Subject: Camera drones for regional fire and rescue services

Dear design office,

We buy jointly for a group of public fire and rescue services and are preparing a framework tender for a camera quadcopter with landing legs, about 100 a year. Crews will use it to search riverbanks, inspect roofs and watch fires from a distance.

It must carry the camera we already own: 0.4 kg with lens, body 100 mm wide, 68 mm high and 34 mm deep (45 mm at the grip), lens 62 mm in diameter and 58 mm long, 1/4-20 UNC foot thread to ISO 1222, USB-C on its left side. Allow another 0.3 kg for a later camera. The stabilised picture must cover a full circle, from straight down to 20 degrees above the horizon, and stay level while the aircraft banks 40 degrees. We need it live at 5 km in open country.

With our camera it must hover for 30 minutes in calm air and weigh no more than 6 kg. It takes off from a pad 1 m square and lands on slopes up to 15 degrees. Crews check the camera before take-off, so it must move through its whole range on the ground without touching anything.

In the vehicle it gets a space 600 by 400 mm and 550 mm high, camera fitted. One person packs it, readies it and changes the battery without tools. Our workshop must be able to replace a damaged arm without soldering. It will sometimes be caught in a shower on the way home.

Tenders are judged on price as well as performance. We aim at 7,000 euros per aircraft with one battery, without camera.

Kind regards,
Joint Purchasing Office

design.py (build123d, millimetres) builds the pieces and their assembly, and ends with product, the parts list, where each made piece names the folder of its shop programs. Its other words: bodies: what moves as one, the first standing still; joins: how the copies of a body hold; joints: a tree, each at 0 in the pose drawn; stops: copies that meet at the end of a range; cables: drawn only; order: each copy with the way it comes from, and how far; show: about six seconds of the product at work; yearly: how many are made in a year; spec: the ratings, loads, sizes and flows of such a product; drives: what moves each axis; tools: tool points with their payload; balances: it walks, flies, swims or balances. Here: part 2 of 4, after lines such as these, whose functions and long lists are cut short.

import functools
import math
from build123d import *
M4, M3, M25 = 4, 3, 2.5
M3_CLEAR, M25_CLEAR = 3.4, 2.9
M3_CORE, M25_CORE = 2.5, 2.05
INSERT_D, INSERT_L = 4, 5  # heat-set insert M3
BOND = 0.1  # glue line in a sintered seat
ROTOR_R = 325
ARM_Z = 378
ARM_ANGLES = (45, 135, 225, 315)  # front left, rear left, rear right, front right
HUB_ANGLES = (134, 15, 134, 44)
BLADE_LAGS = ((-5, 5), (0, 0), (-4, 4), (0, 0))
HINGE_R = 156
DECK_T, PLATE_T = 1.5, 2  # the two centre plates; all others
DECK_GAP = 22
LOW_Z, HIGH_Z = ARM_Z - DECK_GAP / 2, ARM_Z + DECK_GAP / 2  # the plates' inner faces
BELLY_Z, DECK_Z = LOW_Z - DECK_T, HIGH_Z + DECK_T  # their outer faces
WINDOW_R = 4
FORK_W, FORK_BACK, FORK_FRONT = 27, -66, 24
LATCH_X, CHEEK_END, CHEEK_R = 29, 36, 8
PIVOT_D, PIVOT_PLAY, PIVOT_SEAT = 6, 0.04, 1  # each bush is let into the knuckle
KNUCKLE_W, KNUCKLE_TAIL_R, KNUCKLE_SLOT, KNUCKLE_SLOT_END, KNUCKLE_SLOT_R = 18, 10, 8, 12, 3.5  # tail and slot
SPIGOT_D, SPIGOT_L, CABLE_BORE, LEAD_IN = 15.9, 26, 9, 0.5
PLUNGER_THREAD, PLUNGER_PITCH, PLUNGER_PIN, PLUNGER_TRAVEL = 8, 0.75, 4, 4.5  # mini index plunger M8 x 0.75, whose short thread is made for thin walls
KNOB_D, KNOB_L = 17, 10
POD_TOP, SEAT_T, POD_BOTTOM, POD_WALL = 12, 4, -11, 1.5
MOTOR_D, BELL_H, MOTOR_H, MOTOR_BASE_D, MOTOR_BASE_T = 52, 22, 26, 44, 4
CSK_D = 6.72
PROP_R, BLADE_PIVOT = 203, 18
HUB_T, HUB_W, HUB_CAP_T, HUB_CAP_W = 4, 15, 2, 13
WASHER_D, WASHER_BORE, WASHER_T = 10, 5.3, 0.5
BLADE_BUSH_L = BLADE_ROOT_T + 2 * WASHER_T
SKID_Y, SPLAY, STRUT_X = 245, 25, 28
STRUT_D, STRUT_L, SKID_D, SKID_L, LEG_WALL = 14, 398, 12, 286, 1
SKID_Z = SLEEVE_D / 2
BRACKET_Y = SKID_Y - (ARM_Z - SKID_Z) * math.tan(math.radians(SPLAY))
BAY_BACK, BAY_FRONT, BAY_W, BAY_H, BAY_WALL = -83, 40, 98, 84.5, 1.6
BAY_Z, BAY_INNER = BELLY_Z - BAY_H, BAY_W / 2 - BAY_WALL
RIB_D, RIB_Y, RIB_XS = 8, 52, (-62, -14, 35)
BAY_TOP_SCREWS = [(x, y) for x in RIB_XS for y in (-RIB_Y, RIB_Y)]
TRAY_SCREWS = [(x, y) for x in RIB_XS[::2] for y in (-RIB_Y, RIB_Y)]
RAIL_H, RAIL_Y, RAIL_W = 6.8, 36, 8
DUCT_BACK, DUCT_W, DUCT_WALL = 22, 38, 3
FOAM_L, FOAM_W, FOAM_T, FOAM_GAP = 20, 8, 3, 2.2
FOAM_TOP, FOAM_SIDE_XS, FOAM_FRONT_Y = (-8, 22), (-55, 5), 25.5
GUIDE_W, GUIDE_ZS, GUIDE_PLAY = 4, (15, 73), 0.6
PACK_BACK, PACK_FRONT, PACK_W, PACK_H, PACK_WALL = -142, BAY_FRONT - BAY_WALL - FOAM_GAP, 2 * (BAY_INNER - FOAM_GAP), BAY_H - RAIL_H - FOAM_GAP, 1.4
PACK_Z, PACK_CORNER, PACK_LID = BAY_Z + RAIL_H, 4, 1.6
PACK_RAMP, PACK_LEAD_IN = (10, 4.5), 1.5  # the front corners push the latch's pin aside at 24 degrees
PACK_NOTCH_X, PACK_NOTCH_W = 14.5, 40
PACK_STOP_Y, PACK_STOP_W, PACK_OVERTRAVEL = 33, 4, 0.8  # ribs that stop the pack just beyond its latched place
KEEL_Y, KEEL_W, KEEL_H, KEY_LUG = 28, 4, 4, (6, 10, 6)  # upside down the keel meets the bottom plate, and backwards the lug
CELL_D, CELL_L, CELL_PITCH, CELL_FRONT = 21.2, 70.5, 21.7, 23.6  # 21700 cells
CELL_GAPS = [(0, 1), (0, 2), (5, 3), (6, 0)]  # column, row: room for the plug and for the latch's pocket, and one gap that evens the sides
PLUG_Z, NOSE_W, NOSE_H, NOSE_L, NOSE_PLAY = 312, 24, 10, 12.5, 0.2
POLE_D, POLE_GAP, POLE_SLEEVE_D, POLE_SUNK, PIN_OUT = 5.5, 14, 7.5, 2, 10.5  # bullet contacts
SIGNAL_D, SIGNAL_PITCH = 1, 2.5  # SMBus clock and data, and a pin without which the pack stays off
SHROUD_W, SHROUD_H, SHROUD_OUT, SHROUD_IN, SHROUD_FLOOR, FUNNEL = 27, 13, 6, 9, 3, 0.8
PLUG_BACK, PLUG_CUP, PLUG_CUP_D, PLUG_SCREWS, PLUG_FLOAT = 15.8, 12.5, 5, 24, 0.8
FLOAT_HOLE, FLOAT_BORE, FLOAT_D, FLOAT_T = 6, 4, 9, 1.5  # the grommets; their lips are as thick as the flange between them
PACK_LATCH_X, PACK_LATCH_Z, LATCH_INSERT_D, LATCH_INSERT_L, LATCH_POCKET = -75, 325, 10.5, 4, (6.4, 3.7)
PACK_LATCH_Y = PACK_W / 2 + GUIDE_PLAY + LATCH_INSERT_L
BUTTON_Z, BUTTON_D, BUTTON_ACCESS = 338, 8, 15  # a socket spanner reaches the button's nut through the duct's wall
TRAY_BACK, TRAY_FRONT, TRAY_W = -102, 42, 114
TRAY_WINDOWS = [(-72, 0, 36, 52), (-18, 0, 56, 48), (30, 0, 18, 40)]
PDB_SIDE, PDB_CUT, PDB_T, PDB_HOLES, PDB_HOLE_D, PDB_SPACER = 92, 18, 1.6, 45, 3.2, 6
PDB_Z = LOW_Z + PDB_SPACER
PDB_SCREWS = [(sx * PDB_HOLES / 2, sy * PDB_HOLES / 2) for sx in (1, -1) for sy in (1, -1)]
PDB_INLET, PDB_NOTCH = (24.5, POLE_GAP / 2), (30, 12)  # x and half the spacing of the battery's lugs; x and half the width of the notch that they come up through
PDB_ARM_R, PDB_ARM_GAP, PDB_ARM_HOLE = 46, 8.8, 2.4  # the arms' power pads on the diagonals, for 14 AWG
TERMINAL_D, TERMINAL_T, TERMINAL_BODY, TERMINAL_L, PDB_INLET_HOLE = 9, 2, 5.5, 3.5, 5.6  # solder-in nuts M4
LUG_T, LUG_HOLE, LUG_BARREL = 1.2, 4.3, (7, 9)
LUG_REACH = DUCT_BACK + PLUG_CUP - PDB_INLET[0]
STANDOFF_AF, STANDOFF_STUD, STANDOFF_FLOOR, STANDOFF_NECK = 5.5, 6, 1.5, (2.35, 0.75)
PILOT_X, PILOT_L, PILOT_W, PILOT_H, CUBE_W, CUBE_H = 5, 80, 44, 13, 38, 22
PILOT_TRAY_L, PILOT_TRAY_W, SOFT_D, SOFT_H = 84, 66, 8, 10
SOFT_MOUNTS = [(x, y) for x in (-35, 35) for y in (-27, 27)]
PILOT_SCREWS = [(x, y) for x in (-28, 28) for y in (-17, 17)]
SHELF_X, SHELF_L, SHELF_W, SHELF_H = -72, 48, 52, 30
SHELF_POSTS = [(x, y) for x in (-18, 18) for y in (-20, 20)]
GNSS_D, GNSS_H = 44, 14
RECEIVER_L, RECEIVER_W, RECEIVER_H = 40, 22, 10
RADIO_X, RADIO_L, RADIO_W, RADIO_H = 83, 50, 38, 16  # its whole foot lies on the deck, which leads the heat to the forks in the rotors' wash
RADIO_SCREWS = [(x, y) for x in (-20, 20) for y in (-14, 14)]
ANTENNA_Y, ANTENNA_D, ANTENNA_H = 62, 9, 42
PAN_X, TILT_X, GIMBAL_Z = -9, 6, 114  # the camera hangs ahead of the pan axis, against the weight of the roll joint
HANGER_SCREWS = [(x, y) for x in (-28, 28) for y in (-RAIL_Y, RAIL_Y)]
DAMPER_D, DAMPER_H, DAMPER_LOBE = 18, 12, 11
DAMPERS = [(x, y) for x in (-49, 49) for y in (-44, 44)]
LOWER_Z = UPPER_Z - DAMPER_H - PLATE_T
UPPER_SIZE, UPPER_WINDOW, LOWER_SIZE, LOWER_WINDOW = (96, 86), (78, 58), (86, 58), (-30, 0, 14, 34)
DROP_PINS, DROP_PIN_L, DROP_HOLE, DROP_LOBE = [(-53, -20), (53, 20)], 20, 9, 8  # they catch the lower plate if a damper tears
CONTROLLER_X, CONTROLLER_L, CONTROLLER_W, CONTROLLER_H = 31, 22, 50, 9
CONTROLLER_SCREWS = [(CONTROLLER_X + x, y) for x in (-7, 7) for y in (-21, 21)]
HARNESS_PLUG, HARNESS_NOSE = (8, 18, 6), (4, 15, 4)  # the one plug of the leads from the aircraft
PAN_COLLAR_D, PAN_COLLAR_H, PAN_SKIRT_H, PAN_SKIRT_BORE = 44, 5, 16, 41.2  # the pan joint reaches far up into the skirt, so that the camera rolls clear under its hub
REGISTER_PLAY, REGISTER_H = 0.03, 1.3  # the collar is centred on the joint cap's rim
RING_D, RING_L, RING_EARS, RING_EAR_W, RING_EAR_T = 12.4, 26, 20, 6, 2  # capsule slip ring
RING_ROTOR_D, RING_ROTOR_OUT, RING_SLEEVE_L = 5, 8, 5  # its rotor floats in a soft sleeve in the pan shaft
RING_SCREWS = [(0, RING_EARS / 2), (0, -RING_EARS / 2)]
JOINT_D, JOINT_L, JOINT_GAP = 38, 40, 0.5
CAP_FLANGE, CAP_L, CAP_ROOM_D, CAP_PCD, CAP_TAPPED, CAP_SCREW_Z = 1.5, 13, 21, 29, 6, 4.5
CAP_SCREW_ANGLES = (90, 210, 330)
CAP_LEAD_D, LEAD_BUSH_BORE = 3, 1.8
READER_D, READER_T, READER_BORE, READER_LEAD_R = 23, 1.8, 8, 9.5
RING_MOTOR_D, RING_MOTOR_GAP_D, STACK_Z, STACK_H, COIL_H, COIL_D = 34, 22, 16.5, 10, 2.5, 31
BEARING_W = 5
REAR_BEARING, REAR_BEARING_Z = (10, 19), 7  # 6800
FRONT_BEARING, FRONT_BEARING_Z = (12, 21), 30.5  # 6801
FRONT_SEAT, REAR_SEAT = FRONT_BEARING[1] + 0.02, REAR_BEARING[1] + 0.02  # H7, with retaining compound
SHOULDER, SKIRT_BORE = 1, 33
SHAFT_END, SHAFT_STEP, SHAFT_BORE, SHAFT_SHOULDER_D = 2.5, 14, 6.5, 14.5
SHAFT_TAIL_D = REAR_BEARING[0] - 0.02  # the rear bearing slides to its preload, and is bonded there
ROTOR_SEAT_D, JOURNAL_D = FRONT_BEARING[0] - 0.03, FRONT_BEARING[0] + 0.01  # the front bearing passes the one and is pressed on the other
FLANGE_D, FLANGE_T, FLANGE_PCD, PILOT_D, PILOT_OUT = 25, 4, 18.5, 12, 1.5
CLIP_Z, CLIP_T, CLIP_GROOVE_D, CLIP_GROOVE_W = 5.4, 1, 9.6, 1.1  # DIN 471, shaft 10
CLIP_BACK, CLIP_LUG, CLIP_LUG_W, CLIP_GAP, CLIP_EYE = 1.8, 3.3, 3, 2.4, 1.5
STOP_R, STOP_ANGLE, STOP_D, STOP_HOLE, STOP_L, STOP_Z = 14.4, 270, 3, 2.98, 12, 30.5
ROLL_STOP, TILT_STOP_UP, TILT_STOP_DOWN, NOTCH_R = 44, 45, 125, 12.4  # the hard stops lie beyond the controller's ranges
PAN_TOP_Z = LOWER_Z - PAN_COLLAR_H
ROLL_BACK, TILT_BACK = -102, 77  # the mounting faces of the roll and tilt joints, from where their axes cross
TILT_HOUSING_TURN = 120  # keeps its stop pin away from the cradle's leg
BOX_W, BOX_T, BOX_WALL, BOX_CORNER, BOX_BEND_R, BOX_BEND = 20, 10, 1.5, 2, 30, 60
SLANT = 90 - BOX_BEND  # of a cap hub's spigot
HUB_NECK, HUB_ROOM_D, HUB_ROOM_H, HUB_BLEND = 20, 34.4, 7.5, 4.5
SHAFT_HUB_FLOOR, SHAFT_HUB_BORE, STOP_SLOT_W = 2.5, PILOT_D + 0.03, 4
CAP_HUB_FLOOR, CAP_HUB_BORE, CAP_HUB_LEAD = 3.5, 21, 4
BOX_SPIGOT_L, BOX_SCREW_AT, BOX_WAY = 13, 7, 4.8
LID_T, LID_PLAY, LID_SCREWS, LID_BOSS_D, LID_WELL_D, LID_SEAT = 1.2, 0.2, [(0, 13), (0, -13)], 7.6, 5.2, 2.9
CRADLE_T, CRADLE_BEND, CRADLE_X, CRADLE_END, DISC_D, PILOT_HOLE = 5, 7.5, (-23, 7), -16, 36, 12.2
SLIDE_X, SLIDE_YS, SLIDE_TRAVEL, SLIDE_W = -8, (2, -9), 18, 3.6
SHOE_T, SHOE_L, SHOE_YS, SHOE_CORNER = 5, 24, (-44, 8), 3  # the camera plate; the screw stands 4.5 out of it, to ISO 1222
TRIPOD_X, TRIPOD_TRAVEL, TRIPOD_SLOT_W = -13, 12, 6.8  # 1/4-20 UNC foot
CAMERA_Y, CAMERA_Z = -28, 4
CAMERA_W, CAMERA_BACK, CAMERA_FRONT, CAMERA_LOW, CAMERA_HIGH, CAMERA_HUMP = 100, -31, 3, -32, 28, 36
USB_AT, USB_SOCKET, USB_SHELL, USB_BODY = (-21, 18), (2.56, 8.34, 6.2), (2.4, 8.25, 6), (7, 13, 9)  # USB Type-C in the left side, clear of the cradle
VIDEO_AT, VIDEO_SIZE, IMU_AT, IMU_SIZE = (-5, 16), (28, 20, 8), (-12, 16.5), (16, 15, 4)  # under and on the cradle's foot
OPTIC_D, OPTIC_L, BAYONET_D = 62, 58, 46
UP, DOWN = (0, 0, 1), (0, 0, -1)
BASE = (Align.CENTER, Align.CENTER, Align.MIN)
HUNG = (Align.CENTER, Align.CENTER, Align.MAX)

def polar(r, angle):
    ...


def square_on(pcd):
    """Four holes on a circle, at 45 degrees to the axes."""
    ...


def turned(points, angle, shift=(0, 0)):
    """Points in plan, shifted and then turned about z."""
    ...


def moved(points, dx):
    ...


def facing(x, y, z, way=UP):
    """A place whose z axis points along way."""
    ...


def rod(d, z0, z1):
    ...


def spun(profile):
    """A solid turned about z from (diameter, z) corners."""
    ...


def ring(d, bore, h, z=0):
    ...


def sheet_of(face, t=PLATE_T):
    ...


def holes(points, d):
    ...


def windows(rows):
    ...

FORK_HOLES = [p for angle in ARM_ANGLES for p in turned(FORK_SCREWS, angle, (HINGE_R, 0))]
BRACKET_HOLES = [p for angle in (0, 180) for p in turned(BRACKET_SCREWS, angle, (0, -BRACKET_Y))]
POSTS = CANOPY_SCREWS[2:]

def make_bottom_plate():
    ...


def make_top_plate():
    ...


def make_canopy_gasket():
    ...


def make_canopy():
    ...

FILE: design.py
# ======== Battery and bay
def make_battery_bay():
    length = BAY_FRONT - BAY_BACK - 1
    with BuildPart() as bay:
        with BuildSketch():
            with Locations(((BAY_BACK + BAY_FRONT) / 2, 0)):
                Rectangle(BAY_FRONT - BAY_BACK, BAY_W)
            with Locations(*BAY_TOP_SCREWS):
                Circle(RIB_D / 2)
            with Locations((BAY_FRONT - BAY_WALL, 0)):
                Rectangle(2 * BAY_H, 2 * BAY_INNER, align=(Align.MAX, Align.CENTER), mode=Mode.SUBTRACT)
            with Locations((DUCT_BACK, 0)):  # the duct for the plug, the button and the gimbal's leads
                Rectangle(BAY_FRONT - DUCT_BACK, DUCT_W, align=(Align.MIN, Align.CENTER))
            with Locations((DUCT_BACK + DUCT_WALL, 0)):
                Rectangle(BAY_FRONT - BAY_WALL - DUCT_BACK - DUCT_WALL, DUCT_W - 2 * BAY_WALL, align=(Align.MIN, Align.CENTER), mode=Mode.SUBTRACT)
        extrude(amount=BAY_H)
        with BuildSketch(Plane.YZ.offset(BAY_BACK)):  # rails under the pack, guides over and beside it
            for side, guide in ((1, FOAM_GAP - GUIDE_PLAY), (-1, FOAM_GAP)):
                with Locations((side * RAIL_Y, RAIL_H / 2)):
                    Rectangle(RAIL_W, RAIL_H)
                with Locations(*[(side * (RAIL_Y + BAY_INNER) / 2, z) for z in (BAY_WALL / 2, BAY_H - BAY_WALL / 2)]):
                    Rectangle(BAY_INNER - RAIL_Y, BAY_WALL)
                with Locations(*[(side * (BAY_INNER - guide / 2), z) for z in GUIDE_ZS]):
                    Rectangle(guide, GUIDE_W)
        extrude(amount=length)
        with Locations((BAY_BACK, -KEEL_Y, 0)):
            Box(*KEY_LUG, align=(Align.MIN, Align.CENTER, Align.MIN))
        with Locations(*[(PACK_FRONT + PACK_OVERTRAVEL, side * PACK_STOP_Y) for side in (1, -1)]):
            Box(BAY_FRONT - PACK_FRONT - PACK_OVERTRAVEL, PACK_STOP_W, BAY_H, align=(Align.MIN, Align.CENTER, Align.MIN))
        with Locations(*[(x, y, BAY_H) for x, y in BAY_TOP_SCREWS]):
            Hole(INSERT_D / 2, INSERT_L + 2)
        with Locations(*TRAY_SCREWS, *moved(HANGER_SCREWS, PAN_X)):
            Hole(INSERT_D / 2, RAIL_H)
        with Locations(facing(PACK_LATCH_X, PACK_LATCH_Y, PACK_LATCH_Z - BAY_Z, (0, 1, 0))):
            add(rod(LATCH_INSERT_D + 5, -LATCH_INSERT_L, 0))
            Hole((LATCH_INSERT_D + 2 * BOND) / 2, LATCH_INSERT_L + 1)
        with Locations((DUCT_BACK, 0, PLUG_Z - BAY_Z)):
            Box(2 * DUCT_WALL, SHROUD_W + 2 * PLUG_FLOAT, SHROUD_H + 2 * PLUG_FLOAT, mode=Mode.SUBTRACT)
        with Locations(*[facing(DUCT_BACK, 0, PLUG_Z - BAY_Z + side * PLUG_SCREWS / 2, (1, 0, 0)) for side in (1, -1)]):
            add(rod(RIB_D, 0, INSERT_L + 2))
            Hole(INSERT_D / 2, INSERT_L + 2)
        with Locations(facing(BAY_FRONT, 0, BUTTON_Z - BAY_Z, (1, 0, 0))):
            Hole(BUTTON_D / 2 + 0.1, BAY_WALL)
        with Locations(facing(DUCT_BACK, 0, BUTTON_Z - BAY_Z, (-1, 0, 0))):
            Hole(BUTTON_ACCESS / 2, DUCT_WALL)
    return bay.part


def make_foam_pad():
    """At its free thickness; the pack squeezes it by a quarter."""
    with BuildPart() as pad:
        Box(FOAM_L, FOAM_W, FOAM_T, align=BASE)
    return pad.part


def tray_face():
    with BuildSketch() as sketch:
        with Locations(((TRAY_BACK + TRAY_FRONT) / 2, 0)):
            RectangleRounded(TRAY_FRONT - TRAY_BACK, TRAY_W, 3)
        add(windows(TRAY_WINDOWS), mode=Mode.SUBTRACT)
        add(holes(TRAY_SCREWS + moved(HANGER_SCREWS, PAN_X), M3_CLEAR), mode=Mode.SUBTRACT)
    return sketch.sketch


def make_battery_tray():
    return sheet_of(tray_face())


def pack_form(wall):
    with BuildPart() as form:
        with BuildSketch(Plane.XY.offset(wall)) as plan:
            half = [(PACK_BACK, PACK_W / 2), (PACK_FRONT - PACK_RAMP[0], PACK_W / 2), (PACK_FRONT, PACK_W / 2 - PACK_RAMP[1])]
            Polygon(*[(x, -y) for x, y in half], *reversed(half), align=None)
            if wall:
                offset(amount=-wall, kind=Kind.INTERSECTION)
            fillet(plan.vertices().group_by(Axis.X)[0], PACK_CORNER - wall)
        extrude(amount=PACK_H - 2 * wall)
        if not wall:
            chamfer(form.edges().filter_by(Axis.Y).group_by(Axis.X)[-1], PACK_LEAD_IN)
        with Locations((PACK_NOTCH_X - wall, 0, 0)):
            Box(PACK_H, PACK_NOTCH_W + 2 * wall, PACK_H, align=(Align.MIN, Align.CENTER, Align.MIN), mode=Mode.SUBTRACT)
        with Locations((PACK_BACK, 0, PACK_H * 0.6)):  # finger recess
            Box(24 + 2 * wall, 56 + 2 * wall, 22 + 2 * wall, mode=Mode.SUBTRACT)
        side, deep = LATCH_POCKET
        with Locations((PACK_LATCH_X + (PLUNGER_PIN - side) / 2, PACK_W / 2, PACK_LATCH_Z - PACK_Z)):
            Box(side + 2 * wall, 2 * (deep + wall), side + 2 * wall, mode=Mode.SUBTRACT)
    return form.part


POLES = [(POLE_GAP / 2, 0), (-POLE_GAP / 2, 0)]
SIGNALS = [(0, k * SIGNAL_PITCH) for k in (-1, 0, 1)]
NOSE = Plane((PACK_NOTCH_X, 0, PLUG_Z - PACK_Z), x_dir=(0, 1, 0), z_dir=(1, 0, 0)).location


def make_battery_case():
    with BuildPart() as case:
        add(pack_form(0))
        add(pack_form(PACK_WALL), mode=Mode.SUBTRACT)
        split(bisect_by=Plane.XY.offset(PACK_H - PACK_LID), keep=Keep.BOTTOM)
        with BuildSketch(Plane(NOSE)):
            RectangleRounded(NOSE_W, NOSE_H, 2)
        extrude(amount=NOSE_L)
        chamfer(case.edges(Select.LAST).group_by(Axis.X)[-1], FUNNEL)
        with Locations(NOSE):
            with Locations(*POLES):
                add(rod(POLE_SLEEVE_D, -PACK_WALL, NOSE_L - POLE_SUNK), mode=Mode.SUBTRACT)
                add(rod(POLE_D + 0.4, 0, NOSE_L), mode=Mode.SUBTRACT)
            with Locations(*SIGNALS):
                add(rod(SIGNAL_D + 0.1, 0, NOSE_L), mode=Mode.SUBTRACT)
        with Locations((BAY_BACK, KEEL_Y, 0)):
            Box(PACK_FRONT - BAY_BACK - PACK_RAMP[0], KEEL_W, KEEL_H, align=(Align.MIN, Align.CENTER, Align.MAX))
        with Locations(facing(PACK_BACK, 0, PACK_H / 4, (-1, 0, 0))):  # power button
            Cylinder(5, 0.8, align=BASE)
    return case.part


def make_battery_pole():
    """A sprung sleeve that grips the plug's pin; its leaves are left out"""
    mouth = NOSE_L - POLE_SUNK
    return spun([(0, -PACK_WALL), (POLE_SLEEVE_D, -PACK_WALL), (POLE_SLEEVE_D, mouth), (POLE_D, mouth), (POLE_D, 1), (0, 1)])


def make_battery_lid():
    with BuildPart() as lid:
        add(pack_form(0))
        split(bisect_by=Plane.XY.offset(PACK_H - PACK_LID), keep=Keep.TOP)
    return lid.part


def make_battery_cells():
    places = [(CELL_FRONT - i * CELL_PITCH, (j - 1.5) * CELL_PITCH) for i in range(7) for j in range(4) if (i, j) not in CELL_GAPS]
    with BuildPart() as cells:
        with Locations(*places):
            Cylinder(CELL_D / 2, CELL_L, align=BASE)
        for z in (-0.5, CELL_L):  # nickel straps
            with BuildSketch(Plane.XY.offset(z)):
                with Locations((CELL_FRONT - 3.5 * CELL_PITCH, 0)):
                    Rectangle(5 * CELL_PITCH + 8, 3 * CELL_PITCH + 8)
                with Locations((CELL_FRONT - CELL_PITCH / 2, 1.5 * CELL_PITCH), (CELL_FRONT - CELL_PITCH / 2, -1.5 * CELL_PITCH)):
                    Rectangle(CELL_PITCH + 8, 8)
            extrude(amount=0.5)
    return cells.part


def make_battery_management_board():
    with BuildPart() as board:
        Box(1.6, 76, PACK_H - PACK_WALL - PACK_LID, align=BASE)
        with Locations(*[(-1.8, y, z) for y in (-24, -8, 8, 24) for z in (14, 28)]):
            Box(2, 10, 10)
    return board.part


# The plug's z points at the pack from the duct's wall, and its y points down
PLUG_FLOOR = SHROUD_FLOOR - SHROUD_IN


def make_plug_pin():
    tip = PLUG_FLOOR + PIN_OUT
    with BuildPart() as pin:
        add(spun([(0, 1 - PLUG_BACK), (POLE_D, 1 - PLUG_BACK), (POLE_D, tip - 1), (POLE_D - 2, tip), (0, tip)]))
        with Locations(facing(0, 0, -PLUG_CUP, (0, -1, 0))):  # the cup in which its lead is crimped
            add(rod(PLUG_CUP_D - 0.6, 0, SHROUD_H / 2))
    return pin.part


def make_battery_plug():
    with BuildPart() as plug:
        with BuildSketch(Plane.XY.offset(-SHROUD_IN)):
            RectangleRounded(SHROUD_W, SHROUD_H, 3)
        extrude(amount=SHROUD_IN + SHROUD_OUT)
        with BuildSketch(Plane.XY.offset(-PLUG_BACK)):
            RectangleRounded(POLE_GAP + POLE_SLEEVE_D, SHROUD_H, 1)
        extrude(amount=PLUG_BACK - SHROUD_IN)
        with BuildSketch(Plane.XY.offset(FLOAT_T)):
            SlotCenterToCenter(PLUG_SCREWS, FLOAT_D + 3, rotation=90)
            with GridLocations(0, PLUG_SCREWS, 1, 2):
                Circle(FLOAT_HOLE / 2, mode=Mode.SUBTRACT)
        extrude(amount=FLOAT_T)
        with BuildSketch(Plane.XY.offset(PLUG_FLOOR)):
            RectangleRounded(NOSE_W + 2 * NOSE_PLAY, NOSE_H + 2 * NOSE_PLAY, 2 + NOSE_PLAY)
        extrude(amount=SHROUD_OUT - PLUG_FLOOR, mode=Mode.SUBTRACT)
        chamfer(plug.faces().sort_by(Axis.Z)[-1].inner_wires()[0].edges(), FUNNEL)
        with Locations(*POLES):
            add(make_plug_pin(), mode=Mode.SUBTRACT)
        with Locations(*SIGNALS):
            add(rod(SIGNAL_D, PLUG_FLOOR, PLUG_FLOOR + PIN_OUT / 2))
    return plug.part


def make_plug_grommet():
    t = FLOAT_T
    return spun([(FLOAT_BORE, 0), (FLOAT_D, 0), (FLOAT_D, t), (FLOAT_HOLE, t), (FLOAT_HOLE, 2 * t), (FLOAT_D, 2 * t), (FLOAT_D, 3 * t), (FLOAT_BORE, 3 * t)])


def make_board_terminal():
    return spun([(M4, -TERMINAL_L), (TERMINAL_BODY, -TERMINAL_L), (TERMINAL_BODY, 0), (TERMINAL_D, 0), (TERMINAL_D, TERMINAL_T), (M4, TERMINAL_T)])


def make_battery_lug():
    d, length = LUG_BARREL
    with BuildPart() as lug:
        with BuildSketch():
            Circle(TERMINAL_D / 2)
            Rectangle(LUG_REACH, d - 1, align=(Align.MIN, Align.CENTER))
        extrude(amount=LUG_T)
        Hole(LUG_HOLE / 2)
        with Locations((LUG_REACH, 0)):
            add(rod(d, LUG_T - length, LUG_T))
    return lug.part


def make_safety_button():
    return spun([(0, -13), (BUTTON_D, -13), (BUTTON_D, 0), (11, 0), (11, 1), (9.5, 2), (6, 2), (6, 3), (0, 3)])


# ======== Avionics
def pdb_outline():
    a, b, (x, y) = PDB_SIDE / 2, PDB_SIDE / 2 - PDB_CUT, PDB_NOTCH
    return [p for k in range(4) for p in turned([(a, b), (b, a)], 90 * k)] + [(a, -y), (x, -y), (x, y), (a, y)]


TERMINALS = [(PDB_INLET[0], way * PDB_INLET[1]) for way in (1, -1)]


def make_power_board():
    with BuildPart() as board:
        with BuildSketch():
            Polygon(*pdb_outline(), align=None)
            add(holes(PDB_SCREWS, PDB_HOLE_D), mode=Mode.SUBTRACT)
            add(holes(TERMINALS, PDB_INLET_HOLE), mode=Mode.SUBTRACT)
            add(holes([p for angle in ARM_ANGLES for p in turned([(PDB_ARM_R, way * PDB_ARM_GAP / 2) for way in (1, -1)], angle)], PDB_ARM_HOLE), mode=Mode.SUBTRACT)
        extrude(amount=PDB_T)
    return board.part


def pilot_tray_face():
    with BuildSketch() as sketch:
        RectangleRounded(PILOT_TRAY_L, PILOT_TRAY_W, 6)
        add(windows([(0, 0, 42, 36)]), mode=Mode.SUBTRACT)
        add(holes(SOFT_MOUNTS, M3_CLEAR), mode=Mode.SUBTRACT)
        add(holes(PILOT_SCREWS, M25_CLEAR), mode=Mode.SUBTRACT)
    return sketch.sketch


def make_autopilot_tray():
    return sheet_of(pilot_tray_face())


def shelf_face():
    with BuildSketch() as sketch:
        RectangleRounded(SHELF_L, SHELF_W, 6)
        add(holes(SHELF_POSTS, M3_CLEAR), mode=Mode.SUBTRACT)
    return sketch.sketch


def make_gnss_shelf():
    return sheet_of(shelf_face())


def module(length, width, height, tapped=(), sockets=()):
    """A cased electronics unit with M2.5 holes below and keyed sockets (x, y) in its sides."""
    with BuildPart() as case:
        with BuildSketch():
            RectangleRounded(length, width, 2.5)
        extrude(amount=height)
        chamfer(case.edges().group_by(Axis.Z)[-1], 0.8)
        for x, y in tapped:
            with Locations((x, y)):
                Hole(M25 / 2, 5)
        for x, y in sockets:
            with Locations((x, y, height / 2)):
                Box(*((4, 9) if abs(x) == length / 2 else (9, 4)), 4, mode=Mode.SUBTRACT)
    return case.part


PILOT_SOCKETS = [(x, side * PILOT_W / 2) for x in (-14, 0, 14) for side in (1, -1)] + [(side * PILOT_L / 2, y) for y in (-14, 0, 14) for side in (1, -1)]


def make_autopilot():
    with BuildPart() as pilot:
        add(module(PILOT_L, PILOT_W, PILOT_H, PILOT_SCREWS, PILOT_SOCKETS))
        with Locations((0, 0, PILOT_H)):
            add(module(CUBE_W, CUBE_W, CUBE_H))
    return pilot.part


def make_gnss_receiver():
    with BuildPart() as puck:
        Cylinder(GNSS_D / 2, GNSS_H, align=BASE)
        fillet(puck.edges().group_by(Axis.Z)[-1], 6)
    return puck.part


def make_control_receiver():
    return module(RECEIVER_L, RECEIVER_W, RECEIVER_H, sockets=[(RECEIVER_L / 2, 0)])


def make_data_radio():
    with BuildPart() as radio:
        add(module(RADIO_L, RADIO_W, RADIO_H, RADIO_SCREWS, [(-RADIO_L / 2, 7), (-RADIO_L / 2, -7), (0, RADIO_W / 2), (0, -RADIO_W / 2)]))
        with Locations((0, 0, RADIO_H)):
            with GridLocations(0, 4, 1, 8):
                Box(RADIO_L, 2, 3, align=HUNG, mode=Mode.SUBTRACT)
    return radio.part


def make_antenna():
    with BuildPart() as antenna:
        add(spun([(0, 0), (ANTENNA_D, 0), (ANTENNA_D, 12), (ANTENNA_D - 3, ANTENNA_H - 1), (ANTENNA_D - 5, ANTENNA_H), (0, ANTENNA_H)]))
        Hole(M3 / 2, 6)
    return antenna.part


def make_soft_mount():
    return spun([(0, 4), (M3, 4), (M3, 0), (SOFT_D, 0), (SOFT_D, SOFT_H), (M3, SOFT_H), (M3, SOFT_H - 4), (0, SOFT_H - 4)])


# ======== Gimbal
def damper_plate_face(size, pin_hole):
    with BuildSketch() as sketch:
        Rectangle(*size)
        for (x, y), lobe in ((DAMPERS[0], DAMPER_LOBE), (DAMPERS[1], DAMPER_LOBE), (DROP_PINS[0], DROP_LOBE)):
            SlotCenterToCenter(2 * math.hypot(x, y), 2 * lobe, rotation=math.degrees(math.atan2(y, x)))
        offset(amount=WINDOW_R)  # out and back again rounds the inside corners
        offset(amount=-WINDOW_R)
        add(holes(DAMPERS, M3_CLEAR), mode=Mode.SUBTRACT)
        add(holes(DROP_PINS, pin_hole), mode=Mode.SUBTRACT)
    return sketch.sketch


def upper_plate_face():
    with BuildSketch() as sketch:
        add(damper_plate_face(UPPER_SIZE, M3_CLEAR))
        add(windows([(0, 0, *UPPER_WINDOW)]), mode=Mode.SUBTRACT)
        add(holes(HANGER_SCREWS, M3_CLEAR), mode=Mode.SUBTRACT)
    return sketch.sketch


def make_upper_damper_plate():
    return sheet_of(upper_plate_face())


def lower_plate_face():
    with BuildSketch() as sketch:
        add(damper_plate_face(LOWER_SIZE, DROP_HOLE))
        add(windows([LOWER_WINDOW]), mode=Mode.SUBTRACT)
        SlotOverall(CAP_PCD + 8, RING_D + 0.6, mode=Mode.SUBTRACT)
        add(holes(square_on(CAP_PCD) + CONTROLLER_SCREWS + RING_SCREWS, M25_CLEAR), mode=Mode.SUBTRACT)
    return sketch.sketch


def make_lower_damper_plate():
    return sheet_of(lower_plate_face())


def make_gimbal_damper():
    with BuildPart() as damper:
        with BuildSketch(Plane.XZ):
            with BuildLine():
                neck = DAMPER_D / 2 - 3
                ThreePointArc((neck, 1.5), (DAMPER_D / 2, DAMPER_H / 2), (neck, DAMPER_H - 1.5))
                Polyline((neck, DAMPER_H - 1.5), (neck + 2, DAMPER_H - 1.5), (neck + 2, DAMPER_H), (0, DAMPER_H), (0, 0), (neck + 2, 0), (neck + 2, 1.5), (neck, 1.5))
            make_face()
        revolve(axis=Axis.Z)
        with Locations((0, 0, 0), (0, 0, DAMPER_H)):
            Hole(M3 / 2, 4.8)
    return damper.part


def make_gimbal_controller():
    with BuildPart() as controller:
        add(module(CONTROLLER_L, CONTROLLER_W, CONTROLLER_H, moved(CONTROLLER_SCREWS, -CONTROLLER_X), [(-CONTROLLER_L / 2, y) for y in (-11, 0, 11)]))
        with Locations((CONTROLLER_L / 2, 0, CONTROLLER_H / 2)):  # the socket for the leads from the aircraft faces forward, at the plates' edge
            Box(*[size + BOND for size in HARNESS_NOSE], align=(Align.MAX, Align.CENTER, Align.CENTER), mode=Mode.SUBTRACT)
    return controller.part


def make_gimbal_plug():
    with BuildPart() as plug:
        Box(*HARNESS_PLUG, align=(Align.MIN, Align.CENTER, Align.CENTER))
        chamfer(plug.edges().filter_by(Axis.X), 1)
        Box(*HARNESS_NOSE, align=(Align.MAX, Align.CENTER, Align.CENTER))
    return plug.part


COLLAR_LEADS = [(CAP_PCD / 2, 0), (-READER_LEAD_R, 0)]
COLLAR_BORE, REGISTER_D = RING_D + 0.1, JOINT_D + REGISTER_PLAY
COLLAR_INSIDE = [(PAN_SKIRT_BORE, -PAN_SKIRT_H), (PAN_SKIRT_BORE, -REGISTER_H), (REGISTER_D + 2 * 0.3, -REGISTER_H), (REGISTER_D, 0.3 - REGISTER_H), (REGISTER_D, 0), (COLLAR_BORE, 0)]
RING_EAR_Z = PAN_COLLAR_H + PLATE_T


def make_pan_collar():
    with BuildPart() as collar:
        add(spun([*COLLAR_INSIDE, (COLLAR_BORE, PAN_COLLAR_H), (PAN_COLLAR_D, PAN_COLLAR_H), (PAN_COLLAR_D, LEAD_IN - PAN_SKIRT_H), (PAN_COLLAR_D - 2 * LEAD_IN, -PAN_SKIRT_H)]))
        with Locations(*square_on(CAP_PCD)):
            Hole(M25_CLEAR / 2)
        with Locations(*RING_SCREWS):
            Hole(M25 / 2)
        with Locations(*COLLAR_LEADS):
            Hole(CAP_LEAD_D / 2)
    return collar.part


def make_slip_ring_body():
    with BuildPart() as body:
        add(rod(RING_D, 0.5, RING_L))
        with BuildSketch(Plane.XY.offset(RING_EAR_Z)):
            SlotCenterToCenter(RING_EARS, RING_EAR_W, rotation=90)
            add(holes(RING_SCREWS, M25_CLEAR), mode=Mode.SUBTRACT)
        extrude(amount=RING_EAR_T)
        add(rod(RING_ROTOR_D + 0.1, 0, RING_L - 2), mode=Mode.SUBTRACT)
    return body.part


def make_slip_ring_rotor():
    return rod(RING_ROTOR_D, -RING_ROTOR_OUT, RING_L - 2.2)


def make_slip_ring_sleeve():
    return ring(SHAFT_BORE, RING_ROTOR_D, RING_SLEEVE_L, -RING_ROTOR_OUT)


STACK_TOP = STACK_Z + STACK_H
FRONT_END = FRONT_BEARING_Z + BEARING_W
REAR_END = REAR_BEARING_Z + BEARING_W
HOUSING_END = JOINT_L - JOINT_GAP
HOUSING_INSIDE = [(RING_MOTOR_D + 0.04 + 2 * 0.3, CAP_FLANGE), (RING_MOTOR_D + 0.04, CAP_FLANGE + 0.3), (RING_MOTOR_D + 0.04, STACK_TOP), (COIL_D + 1, STACK_TOP),
                  (COIL_D + 1, FRONT_BEARING_Z - SHOULDER), (FRONT_BEARING[1] - 2 * SHOULDER, FRONT_BEARING_Z - SHOULDER), (FRONT_BEARING[1] - 2 * SHOULDER, FRONT_BEARING_Z),
                  (FRONT_SEAT, FRONT_BEARING_Z), (FRONT_SEAT, FRONT_END - 0.3), (FRONT_SEAT + 2 * 0.3, FRONT_END), (SKIRT_BORE, FRONT_END), (SKIRT_BORE, HOUSING_END)]
CAP_INSIDE = [(READER_D + 0.1, 0), (READER_D + 0.1, READER_T), (CAP_ROOM_D, READER_T), (CAP_ROOM_D, REAR_BEARING_Z), (REAR_SEAT + 2 * 0.3, REAR_BEARING_Z), (REAR_SEAT, REAR_BEARING_Z + 0.3),
              (REAR_SEAT, REAR_END), (REAR_BEARING[1] - 2 * SHOULDER, REAR_END), (REAR_BEARING[1] - 2 * SHOULDER, CAP_L)]
CAP_OUTSIDE = [(RING_MOTOR_D - 2 * LEAD_IN, CAP_L), (RING_MOTOR_D, CAP_L - LEAD_IN), (RING_MOTOR_D, CAP_FLANGE), (JOINT_D, CAP_FLANGE), (JOINT_D, 0)]
SHAFT_SEATS = [(SHAFT_TAIL_D - 2 * 0.3, SHAFT_END), (SHAFT_TAIL_D, SHAFT_END + 0.3), (SHAFT_TAIL_D, SHAFT_STEP), (ROTOR_SEAT_D - 2 * 0.3, SHAFT_STEP), (ROTOR_SEAT_D, SHAFT_STEP + 0.3),
               (ROTOR_SEAT_D, FRONT_BEARING_Z), (JOURNAL_D, FRONT_BEARING_Z + 0.3), (JOURNAL_D, FRONT_END), (SHAFT_SHOULDER_D, FRONT_END), (SHAFT_SHOULDER_D, JOINT_L - FLANGE_T), (FLANGE_D, JOINT_L - FLANGE_T)]
SHAFT_PILOT = [(FLANGE_D, JOINT_L), (PILOT_D, JOINT_L), (PILOT_D, JOINT_L + PILOT_OUT - 0.3), (PILOT_D - 2 * 0.3, JOINT_L + PILOT_OUT)]
CAP_SCREW_PLACES = [facing(*polar(JOINT_D / 2, a), CAP_SCREW_Z, (*polar(1, a), 0)) for a in CAP_SCREW_ANGLES]


def make_joint_housing():
    with BuildPart() as housing:
        add(spun([*HOUSING_INSIDE, (JOINT_D - 2 * LEAD_IN, HOUSING_END), (JOINT_D, HOUSING_END - LEAD_IN), (JOINT_D, CAP_FLANGE)]))
        with Locations(*CAP_SCREW_PLACES):
            Hole(M25_CLEAR / 2, 4)
        with Locations(polar(STOP_R, STOP_ANGLE)):
            add(rod(STOP_HOLE, FRONT_BEARING_Z - SHOULDER - 1, JOINT_L), mode=Mode.SUBTRACT)
    return housing.part

def make_joint_cap():
    with BuildPart() as cap:
        add(spun([*CAP_INSIDE, *CAP_OUTSIDE]))
        with Locations(*square_on(CAP_PCD)):
            Hole(M25 / 2, CAP_TAPPED)
            Hole(M25_CORE / 2)
        with Locations((CAP_PCD / 2, 0)):
            Hole(CAP_LEAD_D / 2)
        with Locations(*CAP_SCREW_PLACES):
            Hole(M25 / 2, JOINT_D / 2 - 5)
    return cap.part


def make_joint_shaft():
    with BuildPart() as shaft:
        add(spun([(SHAFT_BORE, SHAFT_END), *SHAFT_SEATS, *SHAFT_PILOT, (SHAFT_BORE, JOINT_L + PILOT_OUT)]))
        add(ring(FLANGE_D, CLIP_GROOVE_D, CLIP_GROOVE_W, CLIP_Z), mode=Mode.SUBTRACT)
        with Locations(*square_on(FLANGE_PCD)):
            Hole(M25 / 2)
    return shaft.part


def make_gimbal_stator():
    with BuildPart() as stator:
        add(ring(RING_MOTOR_D, RING_MOTOR_GAP_D, STACK_H, STACK_Z))
        add(ring(COIL_D, RING_MOTOR_GAP_D + 2, STACK_H + 2 * COIL_H, STACK_Z - COIL_H))
        with Locations((0, 0, STACK_Z + STACK_H / 2)):
            with PolarLocations(RING_MOTOR_GAP_D / 2, 12, 15):
                Box(6, 1, 2 * STACK_H, mode=Mode.SUBTRACT)
    return stator.part


def make_gimbal_rotor():
    d, bore = RING_MOTOR_GAP_D - 0.8, FRONT_BEARING[0]
    return spun([(bore, STACK_Z - 1), (d, STACK_Z - 1), (d, STACK_TOP + 1), (SHAFT_SHOULDER_D, STACK_TOP + 1), (SHAFT_SHOULDER_D, FRONT_BEARING_Z), (bore, FRONT_BEARING_Z)])


def make_encoder_magnet():
    return ring(15, REAR_BEARING[0] + 0.05, 2, SHAFT_END + 0.1)


def make_encoder_reader():
    return ring(READER_D, READER_BORE, READER_T - 0.2, 0.2)


def make_circlip():
    r, lug_x = CLIP_GROOVE_D / 2, (CLIP_GAP + CLIP_LUG_W) / 2
    with BuildPart() as clip:
        with BuildSketch(Plane.XY.offset(CLIP_Z)):
            with Locations((0, 0.2 * CLIP_BACK)):  # it thins toward its lugs
                Circle(r + 0.8 * CLIP_BACK)
            Rectangle(CLIP_GAP + 2 * CLIP_LUG_W, r + CLIP_LUG, align=(Align.CENTER, Align.MAX))
            Circle(r + CLIP_LUG, mode=Mode.INTERSECT)
            Circle(r, mode=Mode.SUBTRACT)
            Rectangle(CLIP_GAP, 2 * r, align=(Align.CENTER, Align.MAX), mode=Mode.SUBTRACT)
            with Locations(*[(x, -math.sqrt((r + CLIP_LUG - CLIP_EYE) ** 2 - lug_x ** 2)) for x in (lug_x, -lug_x)]):
                Circle(CLIP_EYE / 2, mode=Mode.SUBTRACT)
        extrude(amount=CLIP_T)
    return clip.part


def make_stop_pin():
    return spun([(0, 0), (STOP_D - 0.3, 0), (STOP_D, LEAD_IN), (STOP_D, STOP_L), (0, STOP_L)])


def make_lead_bush():
    return ring(CAP_LEAD_D - 0.04, LEAD_BUSH_BORE, PAN_COLLAR_H)


def inner_ring(size):
    return ring(size[0] + 2.9, size[0], BEARING_W)


def outer_ring(size):
    return ring(size[1], size[0] + 3.1, BEARING_W)


def make_joint_cover():
    """It stands on a hub's floor, and closes the hub flush."""
    with BuildPart() as cover:
        add(rod(HUB_ROOM_D - 2 * LID_PLAY, HUB_ROOM_H - LID_T, HUB_ROOM_H))
        with Locations(*LID_SCREWS):
            Cylinder(LID_BOSS_D / 2, HUB_ROOM_H, align=BASE)
        with Locations(*[(x, y, HUB_ROOM_H) for x, y in LID_SCREWS]):
            CounterBoreHole(M25_CLEAR / 2, LID_WELL_D / 2, HUB_ROOM_H - LID_SEAT, HUB_ROOM_H)
    return cover.part


def hub_mouth(slant):
    """The shoulder that a hub's tube stands on; z runs along the tube, and x toward the lid."""
    c, s = polar(1, slant)
    return Plane((HUB_NECK + BOX_T / 2 * s, 0, BOX_T / 2 * c), x_dir=(s, 0, c), z_dir=(c, 0, -s)).location


def box_screw(mouth):
    """The screw through a tube's narrow side into a hub's spigot."""
    return mouth * facing(0, -BOX_W / 2, BOX_SCREW_AT, (0, -1, 0))


def hub_plan(neck):
    with BuildSketch() as sketch:
        Circle(JOINT_D / 2)
        Rectangle(neck, BOX_W, align=(Align.MIN, Align.CENTER))
        fillet(sketch.vertices().filter_by(lambda v: 0 < v.X < JOINT_D / 2 - 1), HUB_BLEND)
    return sketch.sketch


def box_spigot_face():
    with BuildSketch() as sketch:
        RectangleRounded(BOX_T - 2 * (BOX_WALL + BOND), BOX_W - 2 * (BOX_WALL + BOND), 1.5)
    return sketch.sketch


def hub(floor, bore, pcd, slant):
    mouth = hub_mouth(slant)
    with BuildPart() as part:
        extrude(hub_plan(HUB_NECK + BOX_T * polar(1, slant)[1]), amount=floor + HUB_ROOM_H, dir=UP)
        split(bisect_by=Plane(mouth), keep=Keep.BOTTOM)
        with BuildSketch(Plane(mouth)):
            add(box_spigot_face())
        extrude(amount=BOX_SPIGOT_L)
        chamfer(part.faces().sort_by(Axis(mouth.position, Plane(mouth).z_dir))[-1].edges(), LEAD_IN)
        add(rod(HUB_ROOM_D, floor, floor + HUB_ROOM_H), mode=Mode.SUBTRACT)
        add(rod(bore, 0, floor), mode=Mode.SUBTRACT)
        for points, d in ((square_on(pcd), M25_CLEAR), (LID_SCREWS, M25)):
            with Locations(*points):
                Hole(d / 2)
        with Locations(mouth):
            add(rod(BOX_WAY, -BOX_T, BOX_SPIGOT_L), mode=Mode.SUBTRACT)
        with Locations(box_screw(mouth)):
            Hole(M25 / 2, BOX_W / 2)
    return part.part


def stop_slot():
    """The roll joint's stop pin travels in it."""
    half = ROLL_STOP - math.degrees((STOP_SLOT_W - STOP_D) / 2 / STOP_R)
    with BuildSketch() as sketch:
        SlotArc(CenterArc((0, 0), STOP_R, 180 - half, 2 * half, mode=Mode.PRIVATE), STOP_SLOT_W)
    return sketch.sketch


def make_shaft_hub():
    with BuildPart() as part:
        add(hub(SHAFT_HUB_FLOOR, SHAFT_HUB_BORE, FLANGE_PCD, 0))
        extrude(stop_slot(), amount=SHAFT_HUB_FLOOR, dir=UP, mode=Mode.SUBTRACT)
    return part.part


def make_cap_hub():
    with BuildPart() as part:
        add(hub(CAP_HUB_FLOOR, CAP_HUB_BORE, CAP_PCD, SLANT))
        with Locations((-CAP_PCD / 2, 0)):  # for the motor's lead
            Hole(CAP_HUB_LEAD / 2)
    return part.part


# An arm is drawn in its shaft hub's axes; its cap hub lies so far along x and z
PAN_SPAN = (PAN_X - TILT_X - ROLL_BACK, PAN_TOP_Z - JOINT_L - GIMBAL_Z)
ROLL_SPAN = (TILT_BACK, -ROLL_BACK - JOINT_L)


def arm_mouths(span):
    return hub_mouth(0), Plane((span[0], 0, span[1]), x_dir=DOWN, z_dir=(1, 0, 0)).location * hub_mouth(SLANT)


def arm_line(span):
    """Start, knee and end of a tube's middle line."""
    start, end = (mouth.position for mouth in arm_mouths(span))
    return start, Vector(end.X - (end.Z - start.Z) / math.tan(math.radians(BOX_BEND)), 0, start.Z), end


def box_arm(span):
    with BuildPart() as arm:
        with BuildLine():
            FilletPolyline(*arm_line(span), radius=BOX_BEND_R)
        with BuildSketch(Plane(hub_mouth(0))):
            RectangleRounded(BOX_T, BOX_W, BOX_CORNER)
            RectangleRounded(BOX_T - 2 * BOX_WALL, BOX_W - 2 * BOX_WALL, BOX_CORNER - BOX_WALL, mode=Mode.SUBTRACT)
        sweep()
        with Locations(*[box_screw(mouth) for mouth in arm_mouths(span)]):
            Hole(M25_CLEAR / 2, 2 * BOX_WALL)
    return arm.part


def make_pan_arm():
    return box_arm(PAN_SPAN)


def make_roll_arm():
    return box_arm(ROLL_SPAN)


def strap(plane, corners, t, bend):
    """The edge view of a bent strip, t thick, whose middle runs through the corners."""
    with BuildSketch(plane) as sketch:
        with BuildLine():
            FilletPolyline(*corners, radius=bend + t / 2)
        trace(line_width=t)
    return sketch.sketch


def stop_notch(start, end):
    """The cut-away rim in which the stop pin travels, from one angle to the other."""
    pin = math.degrees(math.asin(STOP_D / 2 / STOP_R))
    with BuildSketch() as sketch:
        Polygon((0, 0), *[polar(2 * DISC_D, start - pin + (end - start + 2 * pin) * k / 4) for k in range(5)], align=None)
        Circle(NOTCH_R, mode=Mode.SUBTRACT)
    return sketch.sketch


# The cradle has its origin where the roll and tilt axes cross, the camera plate straight below, on its underside
SHOE_Z = CAMERA_Z + CAMERA_LOW - SHOE_T
CRADLE_Y, CRADLE_Z = TILT_BACK - JOINT_L - CRADLE_T / 2, SHOE_Z - CRADLE_T / 2
TILT_PIN = STOP_ANGLE + TILT_HOUSING_TURN
SLIDE_SCREWS = [(SLIDE_X, y) for y in SLIDE_YS]


def make_camera_cradle():
    x0, x1 = CRADLE_X
    side = Plane.XZ.offset(-CRADLE_Y)
    with BuildPart() as cradle:
        extrude(strap(Plane.YZ.offset(x0), [(CRADLE_Y, 0), (CRADLE_Y, CRADLE_Z), (CRADLE_END, CRADLE_Z)], CRADLE_T, CRADLE_BEND), amount=x1 - x0, dir=(1, 0, 0))
        with Locations(side):
            Cylinder(DISC_D / 2, CRADLE_T)
            Hole(PILOT_HOLE / 2, CRADLE_T)
            with Locations(*square_on(FLANGE_PCD)):
                Hole(M25_CLEAR / 2, CRADLE_T)
        extrude(side * stop_notch(TILT_PIN - TILT_STOP_UP, TILT_PIN + TILT_STOP_DOWN), amount=CRADLE_T, both=True, mode=Mode.SUBTRACT)
        with BuildSketch(Plane.XY.offset(CRADLE_Z)):
            with Locations(*SLIDE_SCREWS):
                SlotCenterToCenter(SLIDE_TRAVEL, SLIDE_W)
        extrude(amount=CRADLE_T, both=True, mode=Mode.SUBTRACT)
    return cradle.part


def camera_plate_face():
    with BuildSketch() as sketch:
        with Locations((TRIPOD_X, sum(SHOE_YS) / 2)):
            RectangleRounded(SHOE_L, SHOE_YS[1] - SHOE_YS[0], SHOE_CORNER)
        with Locations((TRIPOD_X, CAMERA_Y)):
            SlotCenterToCenter(TRIPOD_TRAVEL, TRIPOD_SLOT_W, rotation=90, mode=Mode.SUBTRACT)
    return sketch.sketch


def make_camera_plate():
    with BuildPart() as plate:
        extrude(camera_plate_face(), amount=SHOE_T, dir=UP)
        with Locations(*SLIDE_SCREWS):
            Hole(M3 / 2)
    return plate.part


def make_gimbal_imu():
    return module(*IMU_SIZE)


def make_video_encoder():
    return module(*VIDEO_SIZE, sockets=[(side * VIDEO_SIZE[0] / 2, 0) for side in (1, -1)])


def make_camera_plug():
    with BuildPart() as plug:
        with BuildSketch():
            RectangleRounded(*USB_BODY[:2], 2)
        extrude(amount=USB_BODY[2])
        with BuildSketch():
            SlotOverall(USB_SHELL[1], USB_SHELL[0], rotation=90)
        extrude(amount=-USB_SHELL[2])
    return plug.part


USB = Plane((USB_AT[0], CAMERA_W / 2, USB_AT[1]), x_dir=(1, 0, 0), z_dir=(0, 1, 0)).location
BAYONET = [(0, -4), (BAYONET_D + 3, -4), (BAYONET_D + 3, -2), (BAYONET_D, -2), (BAYONET_D, 0)]


def make_camera_body():
    """Its origin lies on the lens's axis, above the tilt axis."""
    with BuildPart() as camera:
        with BuildSketch(Plane.XY.offset(CAMERA_LOW)) as plan:
            grip, w = CAMERA_FRONT + 11, CAMERA_W / 2
            Polygon((CAMERA_BACK, -w), (grip, -w), (grip, -w + 17), (CAMERA_FRONT, -w + 17), (CAMERA_FRONT, w), (CAMERA_BACK, w), align=None)
            fillet(plan.vertices().filter_by(lambda v: abs(v.Y) == w or v.X == grip), 6)
        extrude(amount=CAMERA_HIGH - CAMERA_LOW)
        chamfer(camera.edges().group_by(Axis.Z)[-1] + camera.edges().group_by(Axis.Z)[0], 2.5)
        for z, length, width in ((CAMERA_HIGH, 26, 44), (CAMERA_HUMP, 15, 24)):  # finder hump
            with BuildSketch(Plane.XY.offset(z)):
                with Locations((CAMERA_FRONT - 3 - length / 2, 0)):
                    RectangleRounded(length, width, 3)
        loft()
        with Locations((-13, -35, CAMERA_HIGH)):  # mode dial
            Cylinder(8, 4, align=BASE)
        with Locations((6, -41.5, CAMERA_HIGH)):  # release
            Cylinder(4, 2, align=BASE)
        with Locations((CAMERA_BACK, 6, 0)):  # screen
            Box(1, 68, 46, mode=Mode.SUBTRACT)
        with BuildSketch(Plane(USB)):  # socket for power, control and video
            SlotOverall(USB_SOCKET[1], USB_SOCKET[0], rotation=90)
        extrude(amount=-USB_SOCKET[2], mode=Mode.SUBTRACT)
        with Locations(facing(CAMERA_FRONT, 0, 0, (1, 0, 0))):  # lens mount
            add(spun([*BAYONET, (0, 0)]), mode=Mode.SUBTRACT)
        with Locations((TRIPOD_X, 0, CAMERA_LOW)):
            Hole(6.35 / 2, 7)
    return camera.part


def make_camera_lens():
    d, n = OPTIC_D, OPTIC_L
    with BuildPart() as lens:
        add(spun([*BAYONET, (d - 3, 0), (d - 3, 6), (d, 8), (d, 30), (d - 1.5, 30.5), (d - 1.5, 32), (d, 32.5), (d, 38), (d - 5, 44), (d - 5, 49), (d - 10, 51), (d - 10, n), (d - 14, n), (d - 17, n - 5), (0, n - 5)]))
        with Locations((0, 0, 20)):  # ribs of the zoom ring
            with PolarLocations(d / 2, 36):
                Box(1.2, 1.6, 16, mode=Mode.SUBTRACT)
    return lens.part


def make_lens_glass():
    with BuildPart() as glass:
        with BuildSketch(Plane.XZ):
            with BuildLine():
                rim = (OPTIC_D / 2 - 11, OPTIC_L - 5)
                RadiusArc((0, OPTIC_L - 2), rim, 70)
                Polyline(rim, (0, OPTIC_L - 5), (0, OPTIC_L - 2))
            make_face()
        revolve(axis=Axis.Z)
    return glass.part


# ======== Standard parts
def keyed(body, top, key, depth):
    with BuildPart() as screw:
        add(body)
        with BuildSketch(Plane.XY.offset(top)):
            RegularPolygon(key / 2, 6, major_radius=False)
        extrude(amount=-depth, mode=Mode.SUBTRACT)
    return screw.part


def shank(d, length):
    return [(0, -length), (0.77 * d, -length), (d, 0.12 * d - length)]


@functools.cache
def button_screw(d, length):
    head, high, key = {2.5: (4.7, 1.4, 1.5), 3: (5.7, 1.65, 2), 4: (7.6, 2.2, 2.5), 6.35: (11, 3.3, 4)}[d]
    return keyed(spun([*shank(d, length), (d, 0), (head, 0), (head, 0.15 * high), (0.85 * head, 0.55 * high), (0.52 * head, high), (0, high)]), high, key, 0.65 * high)


@functools.cache
def cap_screw(length):
    return keyed(spun([*shank(M3, length), (M3, 0), (5.5, 0), (5.5, 2.7), (5, 3), (0, 3)]), 3, 2.5, 1.6)


def flanged_screw(length):
    """ISO 7380-2 M3. Its flange is wider than the battery plug's holes, and holds the plug when the pack is pulled"""
    flange, flange_t, head, high = 6.9, 0.7, 5.2, 1.65
    return keyed(spun([*shank(M3, length), (M3, 0), (flange, 0), (flange, flange_t), (head, flange_t), (0.85 * head, 0.75 * high), (0.55 * head, high), (0, high)]), high, 2, 0.65 * high)


def countersunk_screw(length):
    return keyed(spun([*shank(M3, length), (M3, (M3 - CSK_D) / 2), (CSK_D, 0), (0, 0)]), 0, 2, 1.2)


def standoff(length):
    """Male-female M3; its stud points down."""
    with BuildPart() as post:
        Cylinder(0.59 * STANDOFF_AF, length, align=BASE)
        chamfer(post.edges().filter_by(GeomType.CIRCLE), 0.08 * STANDOFF_AF)
        with BuildSketch():
            RegularPolygon(STANDOFF_AF / 2, 6, major_radius=False, rotation=30)
        extrude(amount=length, mode=Mode.INTERSECT)
        add(rod(M3, STANDOFF_FLOOR, length), mode=Mode.SUBTRACT)
        add(rod(STANDOFF_NECK[0], -STANDOFF_NECK[1], 0))
        add(rod(M3, -STANDOFF_STUD, -STANDOFF_NECK[1]))
        chamfer(post.edges().group_by(Axis.Z)[0], 0.3)
    return post.part


def tapping_screw(length):
    return spun([(0, -length), (0.4, -length), (2.2, 1.8 - length), (2.2, 0), (4.2, 0), (4.2, 1.05), (2.8, 1.8), (0, 1.8)])


def hex_nut(across, bore, high, crown=0):
    with BuildPart() as nut:
        with BuildSketch():
            RegularPolygon(across / 2, 6, major_radius=False)
        extrude(amount=high)
        if crown:
            add(spun([(0, high), (across - 0.3, high), (across - 1.1, high + crown), (0, high + crown)]))
        Hole(bore / 2)
    return nut.part


def make_plunger_body():
    with BuildPart() as body:
        add(hex_nut(10, PLUNGER_PIN + 0.05, 3))
        add(ring(PLUNGER_THREAD, PLUNGER_PIN + 0.05, 14.4, -3.9))
    return body.part


def make_plunger_pin():
    with BuildPart() as pin:
        top = 3.5 + KNOB_L
        add(spun([(0, -8), (PLUNGER_PIN - 1, -8), (PLUNGER_PIN, -7.5), (PLUNGER_PIN, 10.5), (PLUNGER_THREAD + 0.2, 10.5), (PLUNGER_THREAD + 0.2, 3.5),
                  (KNOB_D - 5, 3.5), (KNOB_D - 4, 6.5), (KNOB_D, 8), (KNOB_D, top - 1.5), (KNOB_D - 3, top), (0, top)]))
        with Locations((0, 0, top - 3)):
            with PolarLocations(KNOB_D / 2 + 0.4, 12):
                Cylinder(1.1, 8, mode=Mode.SUBTRACT)
    return pin.part


# ======== Places
ARMS = [Rot(0, 0, a) * Pos(0, 0, ARM_Z) for a in ARM_ANGLES]
HINGES = [arm * Pos(HINGE_R, 0, 0) for arm in ARMS]
PIVOT_SEATS = [hinge * facing(0, side * (KNUCKLE_W / 2 - PIVOT_SEAT), 0, (0, side, 0)) for hinge in HINGES for side in (1, -1)]
LATCH_CHEEKS = [hinge * facing(0, -KNUCKLE_W / 2, 0, (0, -1, 0)) for hinge in HINGES]
LATCHES = [hinge * facing(LATCH_X, -FORK_W / 2, 0, (0, -1, 0)) for hinge in HINGES] + [facing(PACK_LATCH_X, PACK_LATCH_Y, PACK_LATCH_Z, (0, 1, 0))]
PODS = [arm * Pos(ROTOR_R, 0, 0) for arm in ARMS]
MOTORS = [pod * Pos(0, 0, POD_TOP) for pod in PODS]
BELLS = [motor * Rot(0, 0, hub - arm) for motor, hub, arm in zip(MOTORS, HUB_ANGLES, ARM_ANGLES)]
PIVOTS = [bell * Rot(0, 0, a) * Pos(BLADE_PIVOT, 0, MOTOR_H + HUB_T) for bell in BELLS for a in (0, 180)]
LAGS = [lag for pair in BLADE_LAGS for lag in pair]
BLADES = [pivot * Pos(0, 0, BLADE_BUSH_L / 2) * Rot(0, 0, lag) for pivot, lag in zip(PIVOTS, LAGS)]
CW_BLADES, CCW_BLADES = (0, 1, 4, 5), (2, 3, 6, 7)
SIDES = [Rot(0, 0, 0), Rot(0, 0, 180)]  # right, left
BRACKETS = [side * Pos(0, -BRACKET_Y, ARM_Z) for side in SIDES]
SKIDS = [side * Pos(0, -SKID_Y, SKID_Z) for side in SIDES]
TEES = [skid * Rot(-SPLAY, 0, 0) * Pos(x, 0, 0) for skid in SKIDS for x in (STRUT_X, -STRUT_X)]
SKID_ENDS = [skid * facing(way * SKID_L / 2, 0, 0, (way, 0, 0)) for skid in SKIDS for way in (1, -1)]
PLUG = Plane((DUCT_BACK, 0, PLUG_Z), x_dir=(0, 1, 0), z_dir=(-1, 0, 0)).location
PLUG_MOUNTS = [PLUG * Pos(0, side * PLUG_SCREWS / 2, 0) for side in (1, -1)]
FOAM_PADS = [*[Plane((FOAM_TOP[0], side * FOAM_TOP[1], BELLY_Z), x_dir=(1, 0, 0), z_dir=DOWN).location for side in (1, -1)],
             *[Plane((x, BAY_INNER, PACK_LATCH_Z), x_dir=(1, 0, 0), z_dir=(0, -1, 0)).location for x in FOAM_SIDE_XS],
             *[Plane((BAY_FRONT - BAY_WALL, side * FOAM_FRONT_Y, PACK_LATCH_Z), x_dir=UP, z_dir=(-1, 0, 0)).location for side in (1, -1)]]
PDB_TOP = PDB_Z + PDB_T
GIMBAL = Pos(TILT_X, 0, GIMBAL_Z)
JOINTS = [Plane((PAN_X, 0, PAN_TOP_Z), x_dir=(1, 0, 0), z_dir=DOWN).location,
          GIMBAL * Plane((ROLL_BACK, 0, 0), x_dir=DOWN, z_dir=(1, 0, 0)).location,
          GIMBAL * Plane((0, TILT_BACK, 0), x_dir=(1, 0, 0), z_dir=(0, -1, 0)).location]
HOUSINGS = [*JOINTS[:2], JOINTS[2] * Rot(0, 0, TILT_HOUSING_TURN)]
SHAFT_HUBS = [joint * Pos(0, 0, JOINT_L) * Rot(0, 0, turn) for joint, turn in zip(JOINTS, (180, 90))]
CAP_HUBS = [joint * Rot(0, 180, 0) for joint in JOINTS[1:]]
SHAFT_FLOORS, CAP_FLOORS = [place * Pos(0, 0, SHAFT_HUB_FLOOR) for place in SHAFT_HUBS], [place * Pos(0, 0, CAP_HUB_FLOOR) for place in CAP_HUBS]
COVERS = [floor for pair in zip(SHAFT_FLOORS, CAP_FLOORS) for floor in pair]
BOX_SCREWS = [place * box_screw(mouth) for place, span in zip(SHAFT_HUBS, (PAN_SPAN, ROLL_SPAN)) for mouth in arm_mouths(span)]
HARNESS = Pos(PAN_X + CONTROLLER_X + CONTROLLER_L / 2, 0, LOWER_Z + PLATE_T + CONTROLLER_H / 2)
CAMERA = GIMBAL * Pos(0, CAMERA_Y, CAMERA_Z)
OPTIC = CAMERA * facing(CAMERA_FRONT, 0, 0, (1, 0, 0))
FOOT_Z = SHOE_Z - CRADLE_T


def spread(points, z, way=UP, dx=0):
    return [facing(x + dx, y, z, way) for x, y in points]


def outward(x):
    """A place on an arm's axis whose z points out along the arm, and whose x points up."""
    return Plane((x, 0, 0), x_dir=UP, z_dir=(1, 0, 0)).location


def copies(piece, *levels):
    """One copy for each combination of places, the outermost first."""
    places = [Location()]
    for level in levels:
        places = [outer * inner for outer in places for inner in (level if isinstance(level, list) else [level])]
    return [place * piece for place in places]


if __name__ == "__main__":
    nylock, insert = hex_nut(5.5, M3, 2.4, 1.6), ring(INSERT_D, M3, INSERT_L, -INSERT_L)
    washer = ring(WASHER_D, WASHER_BORE, WASHER_T)  # wave washers too are drawn flat, at their fitted height
    assembly = Compound(children=[
        Pos(0, 0, BELLY_Z) * make_bottom_plate(),  # Bottom plate-1
        Pos(0, 0, HIGH_Z) * make_top_plate(),  # Top plate-1
        *copies(ring(6, M3, DECK_GAP), spread(POSTS, LOW_Z)),  # Plate post
        *copies(button_screw(M3, 8), spread(FORK_HOLES + BRACKET_HOLES + POSTS, BELLY_Z, DOWN) + spread(FORK_HOLES + BRACKET_HOLES, DECK_Z)),  # Plate screw, thread lock
        Pos(0, 0, DECK_Z) * make_canopy_gasket(),  # Canopy gasket-1
        Location() * make_canopy(),  # Canopy-1
